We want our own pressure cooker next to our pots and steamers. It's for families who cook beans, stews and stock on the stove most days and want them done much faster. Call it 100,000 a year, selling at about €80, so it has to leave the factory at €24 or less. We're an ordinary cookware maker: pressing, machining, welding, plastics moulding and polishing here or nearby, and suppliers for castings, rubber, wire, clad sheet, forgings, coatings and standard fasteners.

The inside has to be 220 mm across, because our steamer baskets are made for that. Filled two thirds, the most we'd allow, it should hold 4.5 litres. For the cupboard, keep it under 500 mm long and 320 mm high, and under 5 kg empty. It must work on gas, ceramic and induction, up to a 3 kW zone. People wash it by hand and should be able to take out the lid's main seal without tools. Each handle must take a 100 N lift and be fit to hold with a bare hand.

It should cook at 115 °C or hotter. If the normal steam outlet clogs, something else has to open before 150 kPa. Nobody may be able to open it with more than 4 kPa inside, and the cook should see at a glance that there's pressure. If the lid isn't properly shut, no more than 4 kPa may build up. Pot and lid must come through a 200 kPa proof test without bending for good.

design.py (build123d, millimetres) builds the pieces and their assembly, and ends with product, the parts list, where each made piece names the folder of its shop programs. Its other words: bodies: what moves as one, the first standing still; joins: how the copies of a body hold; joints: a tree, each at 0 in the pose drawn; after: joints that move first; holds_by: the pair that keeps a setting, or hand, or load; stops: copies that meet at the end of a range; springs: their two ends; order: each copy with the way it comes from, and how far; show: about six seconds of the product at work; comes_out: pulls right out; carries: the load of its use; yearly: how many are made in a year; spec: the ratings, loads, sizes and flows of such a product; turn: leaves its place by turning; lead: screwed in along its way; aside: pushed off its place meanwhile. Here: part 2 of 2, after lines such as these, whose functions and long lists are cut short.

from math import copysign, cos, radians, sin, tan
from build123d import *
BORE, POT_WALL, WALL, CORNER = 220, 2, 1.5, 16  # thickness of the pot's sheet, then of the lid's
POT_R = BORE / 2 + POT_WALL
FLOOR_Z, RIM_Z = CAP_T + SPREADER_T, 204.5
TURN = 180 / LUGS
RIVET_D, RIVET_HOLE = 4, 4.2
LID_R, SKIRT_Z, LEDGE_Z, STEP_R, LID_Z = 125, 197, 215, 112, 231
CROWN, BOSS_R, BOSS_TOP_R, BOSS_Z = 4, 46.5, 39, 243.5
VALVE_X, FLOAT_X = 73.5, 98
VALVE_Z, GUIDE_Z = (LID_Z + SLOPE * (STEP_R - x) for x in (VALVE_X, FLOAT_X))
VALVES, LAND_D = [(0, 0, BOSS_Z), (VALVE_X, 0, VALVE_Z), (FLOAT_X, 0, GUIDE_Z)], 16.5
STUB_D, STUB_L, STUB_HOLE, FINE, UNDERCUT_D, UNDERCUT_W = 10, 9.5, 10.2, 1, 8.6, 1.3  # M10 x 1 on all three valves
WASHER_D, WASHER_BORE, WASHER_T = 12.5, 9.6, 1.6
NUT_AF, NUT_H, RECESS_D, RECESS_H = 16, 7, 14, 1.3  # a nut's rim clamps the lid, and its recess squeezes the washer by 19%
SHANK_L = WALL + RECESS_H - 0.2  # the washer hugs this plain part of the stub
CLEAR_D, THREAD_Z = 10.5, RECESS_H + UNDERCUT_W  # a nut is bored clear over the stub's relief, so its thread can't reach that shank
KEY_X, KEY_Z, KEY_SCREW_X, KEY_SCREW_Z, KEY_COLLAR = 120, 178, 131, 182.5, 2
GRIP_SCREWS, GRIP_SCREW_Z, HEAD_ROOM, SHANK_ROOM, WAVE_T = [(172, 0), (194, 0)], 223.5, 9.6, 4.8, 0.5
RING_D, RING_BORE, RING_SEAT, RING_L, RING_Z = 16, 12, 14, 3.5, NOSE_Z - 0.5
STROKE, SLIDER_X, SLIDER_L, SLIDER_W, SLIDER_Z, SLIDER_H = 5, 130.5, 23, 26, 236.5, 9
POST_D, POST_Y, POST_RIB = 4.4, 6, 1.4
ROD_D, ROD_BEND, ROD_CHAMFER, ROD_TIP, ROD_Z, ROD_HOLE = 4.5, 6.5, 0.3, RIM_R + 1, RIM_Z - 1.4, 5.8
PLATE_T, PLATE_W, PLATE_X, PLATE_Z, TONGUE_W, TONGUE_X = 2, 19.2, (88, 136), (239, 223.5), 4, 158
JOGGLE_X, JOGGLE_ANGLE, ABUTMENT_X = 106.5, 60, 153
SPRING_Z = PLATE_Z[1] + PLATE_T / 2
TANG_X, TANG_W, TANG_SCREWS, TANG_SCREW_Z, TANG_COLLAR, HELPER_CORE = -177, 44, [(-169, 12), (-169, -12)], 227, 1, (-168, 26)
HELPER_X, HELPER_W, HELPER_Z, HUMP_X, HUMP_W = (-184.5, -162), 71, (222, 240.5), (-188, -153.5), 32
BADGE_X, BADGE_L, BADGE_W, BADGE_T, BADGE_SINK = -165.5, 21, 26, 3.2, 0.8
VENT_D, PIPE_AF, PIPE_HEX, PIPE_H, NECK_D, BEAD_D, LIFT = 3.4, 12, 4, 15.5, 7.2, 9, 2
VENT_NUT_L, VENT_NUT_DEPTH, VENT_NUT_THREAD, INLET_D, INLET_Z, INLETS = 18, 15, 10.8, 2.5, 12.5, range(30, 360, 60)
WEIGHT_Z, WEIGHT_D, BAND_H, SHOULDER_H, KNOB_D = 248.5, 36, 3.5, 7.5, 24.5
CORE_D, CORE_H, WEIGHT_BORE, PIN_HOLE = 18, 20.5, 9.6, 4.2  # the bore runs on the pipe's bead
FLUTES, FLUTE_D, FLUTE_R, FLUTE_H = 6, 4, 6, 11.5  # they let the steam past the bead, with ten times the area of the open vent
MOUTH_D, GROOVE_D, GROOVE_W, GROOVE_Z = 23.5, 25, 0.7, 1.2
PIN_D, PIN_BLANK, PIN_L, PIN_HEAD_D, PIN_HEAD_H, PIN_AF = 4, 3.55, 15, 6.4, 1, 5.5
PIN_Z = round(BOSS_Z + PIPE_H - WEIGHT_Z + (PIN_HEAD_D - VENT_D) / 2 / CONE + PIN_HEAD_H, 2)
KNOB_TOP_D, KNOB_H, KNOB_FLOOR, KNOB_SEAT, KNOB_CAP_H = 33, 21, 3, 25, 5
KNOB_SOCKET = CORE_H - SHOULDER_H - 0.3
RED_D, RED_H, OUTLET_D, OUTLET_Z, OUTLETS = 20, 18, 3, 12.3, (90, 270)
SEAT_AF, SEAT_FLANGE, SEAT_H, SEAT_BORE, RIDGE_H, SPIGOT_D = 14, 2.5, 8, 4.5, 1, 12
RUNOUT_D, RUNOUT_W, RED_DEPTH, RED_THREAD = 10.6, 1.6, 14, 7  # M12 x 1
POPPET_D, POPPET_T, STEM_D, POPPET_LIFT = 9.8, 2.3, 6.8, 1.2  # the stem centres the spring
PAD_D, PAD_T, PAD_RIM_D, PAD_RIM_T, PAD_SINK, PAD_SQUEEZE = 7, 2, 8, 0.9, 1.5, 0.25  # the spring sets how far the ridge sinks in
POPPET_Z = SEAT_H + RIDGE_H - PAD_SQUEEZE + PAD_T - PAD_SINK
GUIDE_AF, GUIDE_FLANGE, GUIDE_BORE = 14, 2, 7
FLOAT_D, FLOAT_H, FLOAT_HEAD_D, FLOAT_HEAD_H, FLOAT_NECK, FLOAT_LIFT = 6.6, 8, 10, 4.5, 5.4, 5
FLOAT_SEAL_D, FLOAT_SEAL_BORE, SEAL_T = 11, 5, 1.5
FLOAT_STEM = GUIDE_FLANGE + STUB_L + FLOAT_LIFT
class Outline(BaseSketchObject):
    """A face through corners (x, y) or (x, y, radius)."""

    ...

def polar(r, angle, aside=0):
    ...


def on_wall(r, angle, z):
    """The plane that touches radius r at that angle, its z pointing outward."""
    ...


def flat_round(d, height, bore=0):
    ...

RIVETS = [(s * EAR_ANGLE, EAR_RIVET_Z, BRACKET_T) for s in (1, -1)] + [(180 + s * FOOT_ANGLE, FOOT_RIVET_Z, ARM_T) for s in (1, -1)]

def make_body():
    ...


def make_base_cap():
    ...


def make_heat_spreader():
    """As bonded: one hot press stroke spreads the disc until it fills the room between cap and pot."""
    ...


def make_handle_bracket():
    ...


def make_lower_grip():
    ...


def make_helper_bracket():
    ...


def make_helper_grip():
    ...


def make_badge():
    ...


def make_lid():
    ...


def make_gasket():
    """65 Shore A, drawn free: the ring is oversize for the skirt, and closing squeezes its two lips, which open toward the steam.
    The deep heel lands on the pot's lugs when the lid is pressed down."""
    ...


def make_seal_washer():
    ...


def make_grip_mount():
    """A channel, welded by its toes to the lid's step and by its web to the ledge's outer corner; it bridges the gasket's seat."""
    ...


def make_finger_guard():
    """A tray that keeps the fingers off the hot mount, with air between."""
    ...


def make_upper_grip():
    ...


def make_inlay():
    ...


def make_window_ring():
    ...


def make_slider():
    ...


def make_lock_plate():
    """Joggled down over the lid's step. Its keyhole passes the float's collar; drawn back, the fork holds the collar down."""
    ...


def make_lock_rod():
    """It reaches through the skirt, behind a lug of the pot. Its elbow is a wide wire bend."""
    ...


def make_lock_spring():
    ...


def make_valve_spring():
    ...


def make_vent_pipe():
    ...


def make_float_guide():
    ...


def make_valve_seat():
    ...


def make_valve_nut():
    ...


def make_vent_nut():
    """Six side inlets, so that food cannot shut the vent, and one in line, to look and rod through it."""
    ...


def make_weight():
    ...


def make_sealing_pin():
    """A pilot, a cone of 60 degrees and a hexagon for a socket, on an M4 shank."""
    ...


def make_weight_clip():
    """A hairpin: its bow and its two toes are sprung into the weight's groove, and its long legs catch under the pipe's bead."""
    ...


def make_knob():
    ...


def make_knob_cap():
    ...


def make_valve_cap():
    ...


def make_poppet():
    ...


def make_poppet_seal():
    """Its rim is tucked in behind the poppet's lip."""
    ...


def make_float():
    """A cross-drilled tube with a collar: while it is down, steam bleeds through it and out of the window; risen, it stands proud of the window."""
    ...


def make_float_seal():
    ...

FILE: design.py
# ---- Bought parts, all stainless: ISO 7045 pan heads, an ISO 10511 nut, DIN 137 washers, solid rivets

def make_screw(d, length, head_d, head_h):
    with BuildPart() as screw:
        with BuildSketch(Plane.XZ):
            Outline((0, -length), (d / 2, -length), (d / 2, 0), (head_d / 2, 0), (head_d / 2, head_h, head_h / 2), (0, head_h))
        revolve()
        with Locations((0, 0, head_h)):
            Box(d, d / 5, head_h, mode=Mode.SUBTRACT)
            Box(d / 5, d, head_h, mode=Mode.SUBTRACT)
    return screw.part

def make_nut(d, af, height):
    with BuildPart() as nut:
        with BuildSketch():
            RegularPolygon(af / 2, 6, major_radius=False)
            Circle(d / 2, mode=Mode.SUBTRACT)
        extrude(amount=height)
    return nut.part


def make_rivet(grip):
    with BuildPart() as rivet:
        with BuildSketch(Plane.XZ):
            Outline((0, 2.4), (3.5, 2.4, 2.3), (3.5, 0), (RIVET_D / 2, 0), (RIVET_D / 2, -grip), (3.5, -grip), (3.5, -grip - 2.4, 2.3), (0, -grip - 2.4))
        revolve()
    return rivet.part


FLIP = Rot(180, 0, 0)
KNOB_Z, FLOAT_Z = WEIGHT_Z + CORE_H - KNOB_SOCKET, GUIDE_Z + GUIDE_FLANGE

if __name__ == "__main__":
    assembly = Compound(children=[
        Location() * make_body(),  # Body-1
        Location() * make_heat_spreader(),  # Heat spreader-1
        Location() * make_base_cap(),  # Base cap-1
        Location() * make_handle_bracket(),  # Handle bracket-1
        Location() * make_helper_bracket(),  # Helper bracket-1
        *[on_wall(POT_R + t, a, z).location * make_rivet(t + POT_WALL + 0.1) for a, z, t in RIVETS],  # Rivet
        Location() * make_lower_grip(),  # Lower grip-1
        Pos(KEY_SCREW_X, 0, KEY_SCREW_Z) * flat_round(10, WAVE_T, 5.3),  # Lock washer-1
        Pos(KEY_SCREW_X, 0, KEY_SCREW_Z) * FLIP * make_screw(5, 12, 9.5, 3.7),  # Lower grip screw-1
        Location() * make_helper_grip(),  # Helper grip-1
        *[Pos(*at, TANG_SCREW_Z) * flat_round(9, WAVE_T, 4.3) for at in TANG_SCREWS],  # Helper washer
        *[Pos(*at, TANG_SCREW_Z) * FLIP * make_screw(4, 10, 8, 3.1) for at in TANG_SCREWS],  # Helper screw
        Pos(BADGE_X, 0, HELPER_Z[1] - BADGE_SINK) * make_badge(),  # Badge-1
        Location() * make_lid(),  # Lid-1
        Pos(0, 0, RIM_Z) * make_gasket(),  # Gasket-1
        Pos(0, 0, LEDGE_Z) * make_grip_mount(),  # Grip mount-1
        Pos(0, 0, LEDGE_Z) * make_finger_guard(),  # Finger guard-1
        Location() * make_upper_grip(),  # Upper grip-1
        *[Pos(x, 0, GRIP_SCREW_Z - WAVE_T) * flat_round(9, WAVE_T, 4.3) for x, _ in GRIP_SCREWS],  # Upper grip washer
        *[Pos(x, 0, GRIP_SCREW_Z) * make_screw(4, 10, 8, 3.1) for x, _ in GRIP_SCREWS],  # Upper grip screw
        Location() * make_inlay(),  # Inlay-1
        Pos(FLOAT_X, 0, RING_Z) * make_window_ring(),  # Window ring-1
        Pos(SLIDER_X, 0, SLIDER_Z) * make_slider(),  # Slider-1
        Location() * make_lock_plate(),  # Lock plate-1
        Pos(SLIDER_X, 0, ROD_Z) * make_lock_rod(),  # Lock rod-1
        *[Pos(SLIDER_X, s * POST_Y, PLATE_Z[1]) * FLIP * make_screw(2.2, 6.5, 4.2, 1.8) for s in (1, -1)],  # Slider screw
        Pos(PLATE_X[1], 0, SPRING_Z) * Rot(0, 90, 0) * make_lock_spring(),  # Lock spring-1
        *[Pos(x, 0, z - WALL - WASHER_T) * make_seal_washer() for x, _, z in VALVES],  # Seal washer
        *[Pos(x, 0, z - WALL) * FLIP * make_valve_nut() for x, _, z in VALVES[1:]],  # Valve nut
        Pos(0, 0, BOSS_Z) * Rot(0, 0, 30) * make_vent_pipe(),  # Vent pipe-1
        Pos(0, 0, BOSS_Z - WALL) * FLIP * make_vent_nut(),  # Vent nut-1
        Pos(0, 0, WEIGHT_Z) * make_weight(),  # Weight-1
        Pos(0, 0, WEIGHT_Z + PIN_Z) * make_sealing_pin(),  # Sealing pin-1
        Pos(0, 0, WEIGHT_Z + GROOVE_Z + GROOVE_W / 2) * make_weight_clip(),  # Weight clip-1
        Pos(0, 0, KNOB_Z) * make_knob(),  # Knob-1
        Pos(0, 0, WEIGHT_Z + CORE_H + KNOB_FLOOR) * make_nut(PIN_D, 7, 5),  # Knob nut-1
        Pos(0, 0, KNOB_Z + KNOB_H) * make_knob_cap(),  # Knob cap-1
        Pos(VALVE_X, 0, VALVE_Z) * Rot(0, 0, 30) * make_valve_seat(),  # Valve seat-1
        Pos(VALVE_X, 0, VALVE_Z + POPPET_Z) * make_poppet(),  # Poppet-1
        Pos(VALVE_X, 0, VALVE_Z + POPPET_Z + PAD_SINK) * make_poppet_seal(),  # Poppet seal-1
        Pos(VALVE_X, 0, VALVE_Z + POPPET_Z + POPPET_T) * make_valve_spring(),  # Valve spring-1
        Pos(VALVE_X, 0, VALVE_Z + SEAT_FLANGE) * make_valve_cap(),  # Valve cap-1
        Pos(FLOAT_X, 0, GUIDE_Z) * make_float_guide(),  # Float guide-1
        Pos(FLOAT_X, 0, FLOAT_Z) * make_float(),  # Float-1
        Pos(FLOAT_X, 0, FLOAT_Z - FLOAT_STEM - SEAL_T) * make_float_seal(),  # Float seal-1
    ])

STAINLESS, SPRING_WIRE, ALUMINIUM, NYLON = "stainless steel 304", "stainless spring steel 301", "aluminium 6061-T6", "PA6-GF30"
BLACK, ORANGE = "#1d1d20 plastic", "#ff7a2e plastic"
UP, DOWN, RIGHT, LEFT = [0, 0, 1], [0, 0, -1], [1, 0, 0], [-1, 0, 0]


def made(name, material, finish, **more):
    return {name: {"folder": name.lower().replace(" ", "_"), "material": material, "finish": finish, **more}}


def bought(name, size):
    return {name: {"bought": size, "material": STAINLESS, "finish": "stainless steel"}}


def thread(male, d, pitch, z0, z1):
    return {"male": male, "d": d, "pitch": pitch, "from": [0, 0, z0], "to": [0, 0, z1]}


def put(names, way=UP, travel=30):
    return {"put": names.split(", "), "from": way, "travel": travel}


STUB = thread(True, STUB_D, FINE, -STUB_L, -SHANK_L - UNDERCUT_W)
RIVET_COPIES = ["Rivet-1", "Rivet-2", "Rivet-3", "Rivet-4"]
LOCK_COPIES = ["Slider-1", "Lock plate-1", "Lock rod-1", "Slider screw-1", "Slider screw-2"]
product = {
    "name": "Pressure cooker",
    "yearly": 100000,

    "pieces": {
        **made("Body", STAINLESS, "brushed stainless steel"),
        **made("Heat spreader", "aluminium 1050-H14", "aluminium", set=True),
        **made("Base cap", "stainless steel 430", "brushed stainless steel"),
        **made("Handle bracket", STAINLESS, "polished stainless steel"),
        **made("Helper bracket", STAINLESS, "polished stainless steel"),
        **made("Lower grip", "bakelite", BLACK),
        **made("Helper grip", "bakelite", BLACK),
        **made("Badge", NYLON, "#6e1423 plastic"),
        **made("Lid", STAINLESS, "polished stainless steel"),  # its lugs are folded in a cam die before fitting
        **made("Gasket", "silicone", "#d8d8d4 rubber"),
        **made("Grip mount", STAINLESS, "stainless steel"),
        **made("Finger guard", "silicone", "#6e1423 rubber"),
        **made("Upper grip", "bakelite", BLACK),
        **made("Inlay", "silicone", "#ff7a2e rubber"),
        **made("Window ring", ALUMINIUM, "aluminium"),
        **made("Slider", NYLON, BLACK),
        **made("Lock plate", STAINLESS, "stainless steel"),
        **made("Lock rod", STAINLESS, "stainless steel"),
        **made("Lock spring", SPRING_WIRE, "stainless steel"),
        **made("Seal washer", "silicone", "#d8d8d4 rubber"),
        **made("Vent pipe", STAINLESS, "polished stainless steel", threads=[STUB]),
        **made("Vent nut", STAINLESS, "stainless steel", threads=[thread(False, STUB_D, FINE, THREAD_Z, VENT_NUT_THREAD)]),
        **made("Valve nut", STAINLESS, "stainless steel", threads=[thread(False, STUB_D, FINE, THREAD_Z, NUT_H)]),
        **made("Weight", STAINLESS, "polished stainless steel"),
        **made("Sealing pin", STAINLESS, "stainless steel"),
        **made("Weight clip", SPRING_WIRE, "stainless steel", flexible=True),
        **made("Knob", NYLON, BLACK),
        **made("Knob cap", NYLON, ORANGE),
        **made("Valve seat", STAINLESS, "stainless steel", threads=[STUB, thread(True, SPIGOT_D, FINE, SEAT_FLANGE + RUNOUT_W, SEAT_H)]),
        **made("Poppet", ALUMINIUM, "aluminium"),
        **made("Poppet seal", "silicone", "#d8d8d4 rubber"),
        **made("Valve spring", SPRING_WIRE, "stainless steel"),
        **made("Valve cap", ALUMINIUM, "#c8102e anodised aluminium", threads=[thread(False, SPIGOT_D, FINE, 0, RED_THREAD)]),
        **made("Float guide", STAINLESS, "stainless steel", threads=[STUB]),
        **made("Float", ALUMINIUM, "aluminium"),
        **made("Float seal", "silicone", "#d8d8d4 rubber"),
        **bought("Rivet", "RIVET 4x5.1"),  # named by its grip as set; the shank is 11.5 long before it is upset
        **bought("Lock washer", "DIN137 M5"),
        **bought("Lower grip screw", "ISO7045 M5x12"),
        **bought("Helper washer", "DIN137 M4"),
        **bought("Helper screw", "ISO7045 M4x10"),
        **bought("Upper grip washer", "DIN137 M4"),
        **bought("Upper grip screw", "ISO7045 M4x10"),
        **bought("Slider screw", "TAPPING 2.2x6.5"),
        **bought("Knob nut", "ISO10511 M4"),
    },
    "bodies": {
        "pot": ["Body-1"],
        "lid": ["Lid-1", "Gasket-1", "Grip mount-1", "Finger guard-1", "Upper grip-1", "Upper grip washer-1", "Upper grip washer-2", "Upper grip screw-1", "Upper grip screw-2",
                "Inlay-1", "Window ring-1", "Lock spring-1", "Seal washer-1", "Seal washer-2", "Seal washer-3", "Valve nut-1", "Valve nut-2",
                "Vent pipe-1", "Vent nut-1", "Valve seat-1", "Valve spring-1", "Valve cap-1", "Float guide-1"],
        "lock": LOCK_COPIES,
        "weight": ["Weight-1", "Sealing pin-1", "Weight clip-1", "Knob-1", "Knob nut-1", "Knob cap-1"],
        "poppet": ["Poppet-1", "Poppet seal-1"],
        "float": ["Float-1", "Float seal-1"],
    },
    "joins": [
        ["Heat spreader-1", "Body-1", "weld"],  # impact bonded over the whole face: a pressure weld at 500 C, in one stroke of 2500 t
        ["Heat spreader-1", "Base cap-1", "weld"],  # by the same stroke
        ["Grip mount-1", "Lid-1", "weld"],  # by laser, in a jig that pins the valve holes and the mount's collars
        ["Lock rod-1", "Lock plate-1", "weld"],  # TIG plug weld
        *[[rivet, "Body-1", "stake"] for rivet in RIVET_COPIES],  # upset steam-tight
        ["Badge-1", "Helper grip-1", "glue"],
        ["Gasket-1", "Lid-1", "snap"],  # sprung into the skirt, behind the folded lugs
        ["Finger guard-1", "Grip mount-1", "snap"],
        ["Inlay-1", "Upper grip-1", "snap"],
        ["Window ring-1", "Upper grip-1", "glue"],
        ["Knob cap-1", "Knob-1", "weld"],  # ultrasonic; drawn as welded, without the melt stock of its shear joint
        ["Weight clip-1", "Weight-1", "snap"],
        ["Valve cap-1", "Valve seat-1", "glue"],  # food-grade thread lock
        ["Poppet seal-1", "Poppet-1", "snap"],
        ["Float seal-1", "Float-1", "snap"],
    ],
    "joints": [
        {"name": "lock", "type": "slide", "on": "lid", "moves": "lock", "at": [SLIDER_X, 0, SLIDER_Z], "axis": RIGHT, "range": [0, STROKE]},  # a risen float blocks it
        # The hand holds only the lifted lid; shut, the lugs hold it down and the lock rod latches its turn
        {"name": "lid", "type": "turn-slide", "on": "pot", "moves": "lid", "at": [0, 0, RIM_Z], "axis": UP, "range": {"turn": [0, TURN], "slide": [0, 60]},
         "after": {"lock": STROKE, "lid.turn": TURN}, "comes_out": True, "holds_by": "hand"},  # in closing, the ramp draws the lock by itself
        {"name": "weight", "type": "slide", "on": "lid", "moves": "weight", "at": [0, 0, WEIGHT_Z], "axis": UP, "range": [0, LIFT], "holds_by": "load"},  # it also spins, and a firm pull takes it off
        {"name": "poppet", "type": "slide", "on": "lid", "moves": "poppet", "at": [VALVE_X, 0, VALVE_Z + POPPET_Z], "axis": UP, "range": [0, POPPET_LIFT]},
        {"name": "float", "type": "slide", "on": "lid", "moves": "float", "at": [FLOAT_X, 0, FLOAT_Z], "axis": UP, "range": [0, FLOAT_LIFT], "holds_by": "load"},
    ],
    "stops": [
        {"joint": "lock", "at": 0, "between": ["Slider-1", "Upper grip-1"]},
        {"joint": "lock", "at": STROKE, "between": ["Slider-1", "Upper grip-1"]},
        {"joint": "lid.turn", "at": 0, "between": ["Lid-1", "Body-1"]},
        {"joint": "lid.turn", "at": TURN, "between": ["Lid-1", "Body-1"]},
        {"joint": "weight", "at": 0, "between": ["Sealing pin-1", "Vent pipe-1"]},
        {"joint": "weight", "at": LIFT, "between": ["Weight clip-1", "Vent pipe-1"]},
        {"joint": "poppet", "at": 0, "between": ["Poppet seal-1", "Valve seat-1"]},
        {"joint": "poppet", "at": POPPET_LIFT, "between": ["Poppet-1", "Valve cap-1"]},
        {"joint": "float", "at": 0, "between": ["Float-1", "Float guide-1"]},
        {"joint": "float", "at": FLOAT_LIFT, "between": ["Float seal-1", "Float guide-1"]},
    ],
    "springs": [
        {"copy": "Lock spring-1", "from": ["lock", [PLATE_X[1], 0, SPRING_Z]], "to": ["lid", [ABUTMENT_X, 0, SPRING_Z]]},
        {"copy": "Valve spring-1", "from": ["poppet", [VALVE_X, 0, VALVE_Z + POPPET_Z + POPPET_T]], "to": ["lid", [VALVE_X, 0, VALVE_Z + SEAT_FLANGE + RED_DEPTH]]},
    ],
    "order": [
        {"group": "pot", "steps": [
            {"put": ["Base cap-1"]},
            put("Heat spreader-1"),
            put("Body-1"),
            put("Handle bracket-1", RIGHT),
            put("Helper bracket-1", LEFT),
            *[put(name, [*polar(-1, angle), 0]) for name, (angle, _, _) in zip(RIVET_COPIES, RIVETS)],
            put("Lower grip-1", DOWN),
            put("Lock washer-1", DOWN),
            put("Lower grip screw-1", DOWN),
            put("Helper grip-1", LEFT, 40),
            put("Helper washer-1, Helper washer-2", DOWN),
            put("Helper screw-1, Helper screw-2", DOWN),
            put("Badge-1"),
        ]},
        {"group": "lock", "steps": [{"put": ["Lock plate-1"]}, put("Lock rod-1", DOWN), put("Lock spring-1", RIGHT)]},
        {"group": "grip", "steps": [{"put": ["Upper grip-1"]}, put("Window ring-1"), put("Slider-1"), put("@lock", DOWN, 50), put("Slider screw-1, Slider screw-2", DOWN)]},
        {"group": "weight", "steps": [{"put": ["Weight-1"]}, put("Sealing pin-1", DOWN), put("Knob-1"), put("Knob nut-1"), put("Knob cap-1"), put("Weight clip-1", DOWN)]},
        {"group": "poppet", "steps": [{"put": ["Poppet-1"]}, put("Poppet seal-1", DOWN)]},
        {"group": "safety valve", "steps": [{"put": ["Valve cap-1"]}, put("Valve spring-1", DOWN), put("@poppet", DOWN), put("Valve seat-1", DOWN)]},  # tightened and tested on the bench
        {"put": ["Lid-1"]},
        put("Grip mount-1"),
        put("Vent pipe-1, Float guide-1"),
        put("Seal washer-1, Seal washer-3", DOWN),
        put("Vent nut-1, Valve nut-2", DOWN),
        {"put": ["@grip"], "path": [[LID_R - ROD_TIP + 0.1, 0, 0], [0, 0, 50]]},
        put("@safety valve", UP, 40),  # a fork in its outlets holds them across the handle while the nut is tightened
        put("Seal washer-2", DOWN),
        put("Valve nut-1", DOWN),
        put("Upper grip washer-1, Upper grip washer-2"),
        put("Upper grip screw-1, Upper grip screw-2"),  # only now, with the nose located
        put("Inlay-1"),
        put("Finger guard-1", DOWN),
        put("Float-1", UP, 40),
        put("Float seal-1", DOWN),
        put("Gasket-1", DOWN),
        # With the slider held back, pot and lid are turned together
        {"put": ["@pot"], "path": [[0, 0, 0.1], [0, 0, -60]], "lead": -0.1 * 360 / TURN, "at": [0, 0, RIM_Z], "aside": {name: [STROKE, 0, 0] for name in LOCK_COPIES}},
        put("@weight"),
    ],
    "show": [
        {"move": {"float": FLOAT_LIFT}, "seconds": 0.5},
        {"move": {"weight": LIFT}, "seconds": 0.3},
        {"move": {"weight": 0}, "seconds": 0.3},
        {"move": {"float": 0}, "seconds": 0.4},
        {"move": {"lock": STROKE}, "seconds": 0.4},
        {"move": {"lid.turn": TURN}, "seconds": 0.9},
        {"move": {"lid.slide": 60}, "seconds": 1},
        {"move": {"lid.slide": 0}, "seconds": 1},
        {"move": {"lid.turn": 0}, "seconds": 0.9},
        {"move": {"lock": 0}, "seconds": 0.3},
    ],
    "carries": [{"on": ["Body-1"], "newtons": 75}],  # full of water
    "spec": {
        "size": [455, 250, 285],
        "grams": 4900,
        "loads": [{"in": "Body-1", "bar": 0.8}, {"in": "Lid-1", "bar": 0.8}, {"on": "Lower grip-1", "newtons": 100, "way": UP, "at": [205, 0, 190]},
                  {"on": "Helper grip-1", "newtons": 100, "way": UP, "at": [-175, 0, HELPER_Z[0]]}],
        "flows": [
            {"of": "steam", "bar": 0.8, "in": [0, 0, 150], "out": [FLUTE_R + 1, 0, WEIGHT_Z + 3], "bore": 2.5,
             "open": {"weight": LIFT, "float": FLOAT_LIFT}, "shut": {"weight": 0, "float": FLOAT_LIFT}},
            {"of": "steam", "bar": 1.3, "in": [0, 0, 150], "out": [VALVE_X, 1 - RED_D / 2, VALVE_Z + SEAT_FLANGE + OUTLET_Z], "bore": 2.5,
             "open": {"poppet": POPPET_LIFT, "float": FLOAT_LIFT}, "shut": {"poppet": 0, "float": FLOAT_LIFT}},
            {"of": "steam", "bar": 0.04, "in": [0, 0, 150], "out": [FLOAT_X, 0, FLOAT_Z + FLOAT_H - 0.5], "bore": 4,
             "open": {"float": 0}, "shut": {"float": FLOAT_LIFT}},
        ],
    },
}
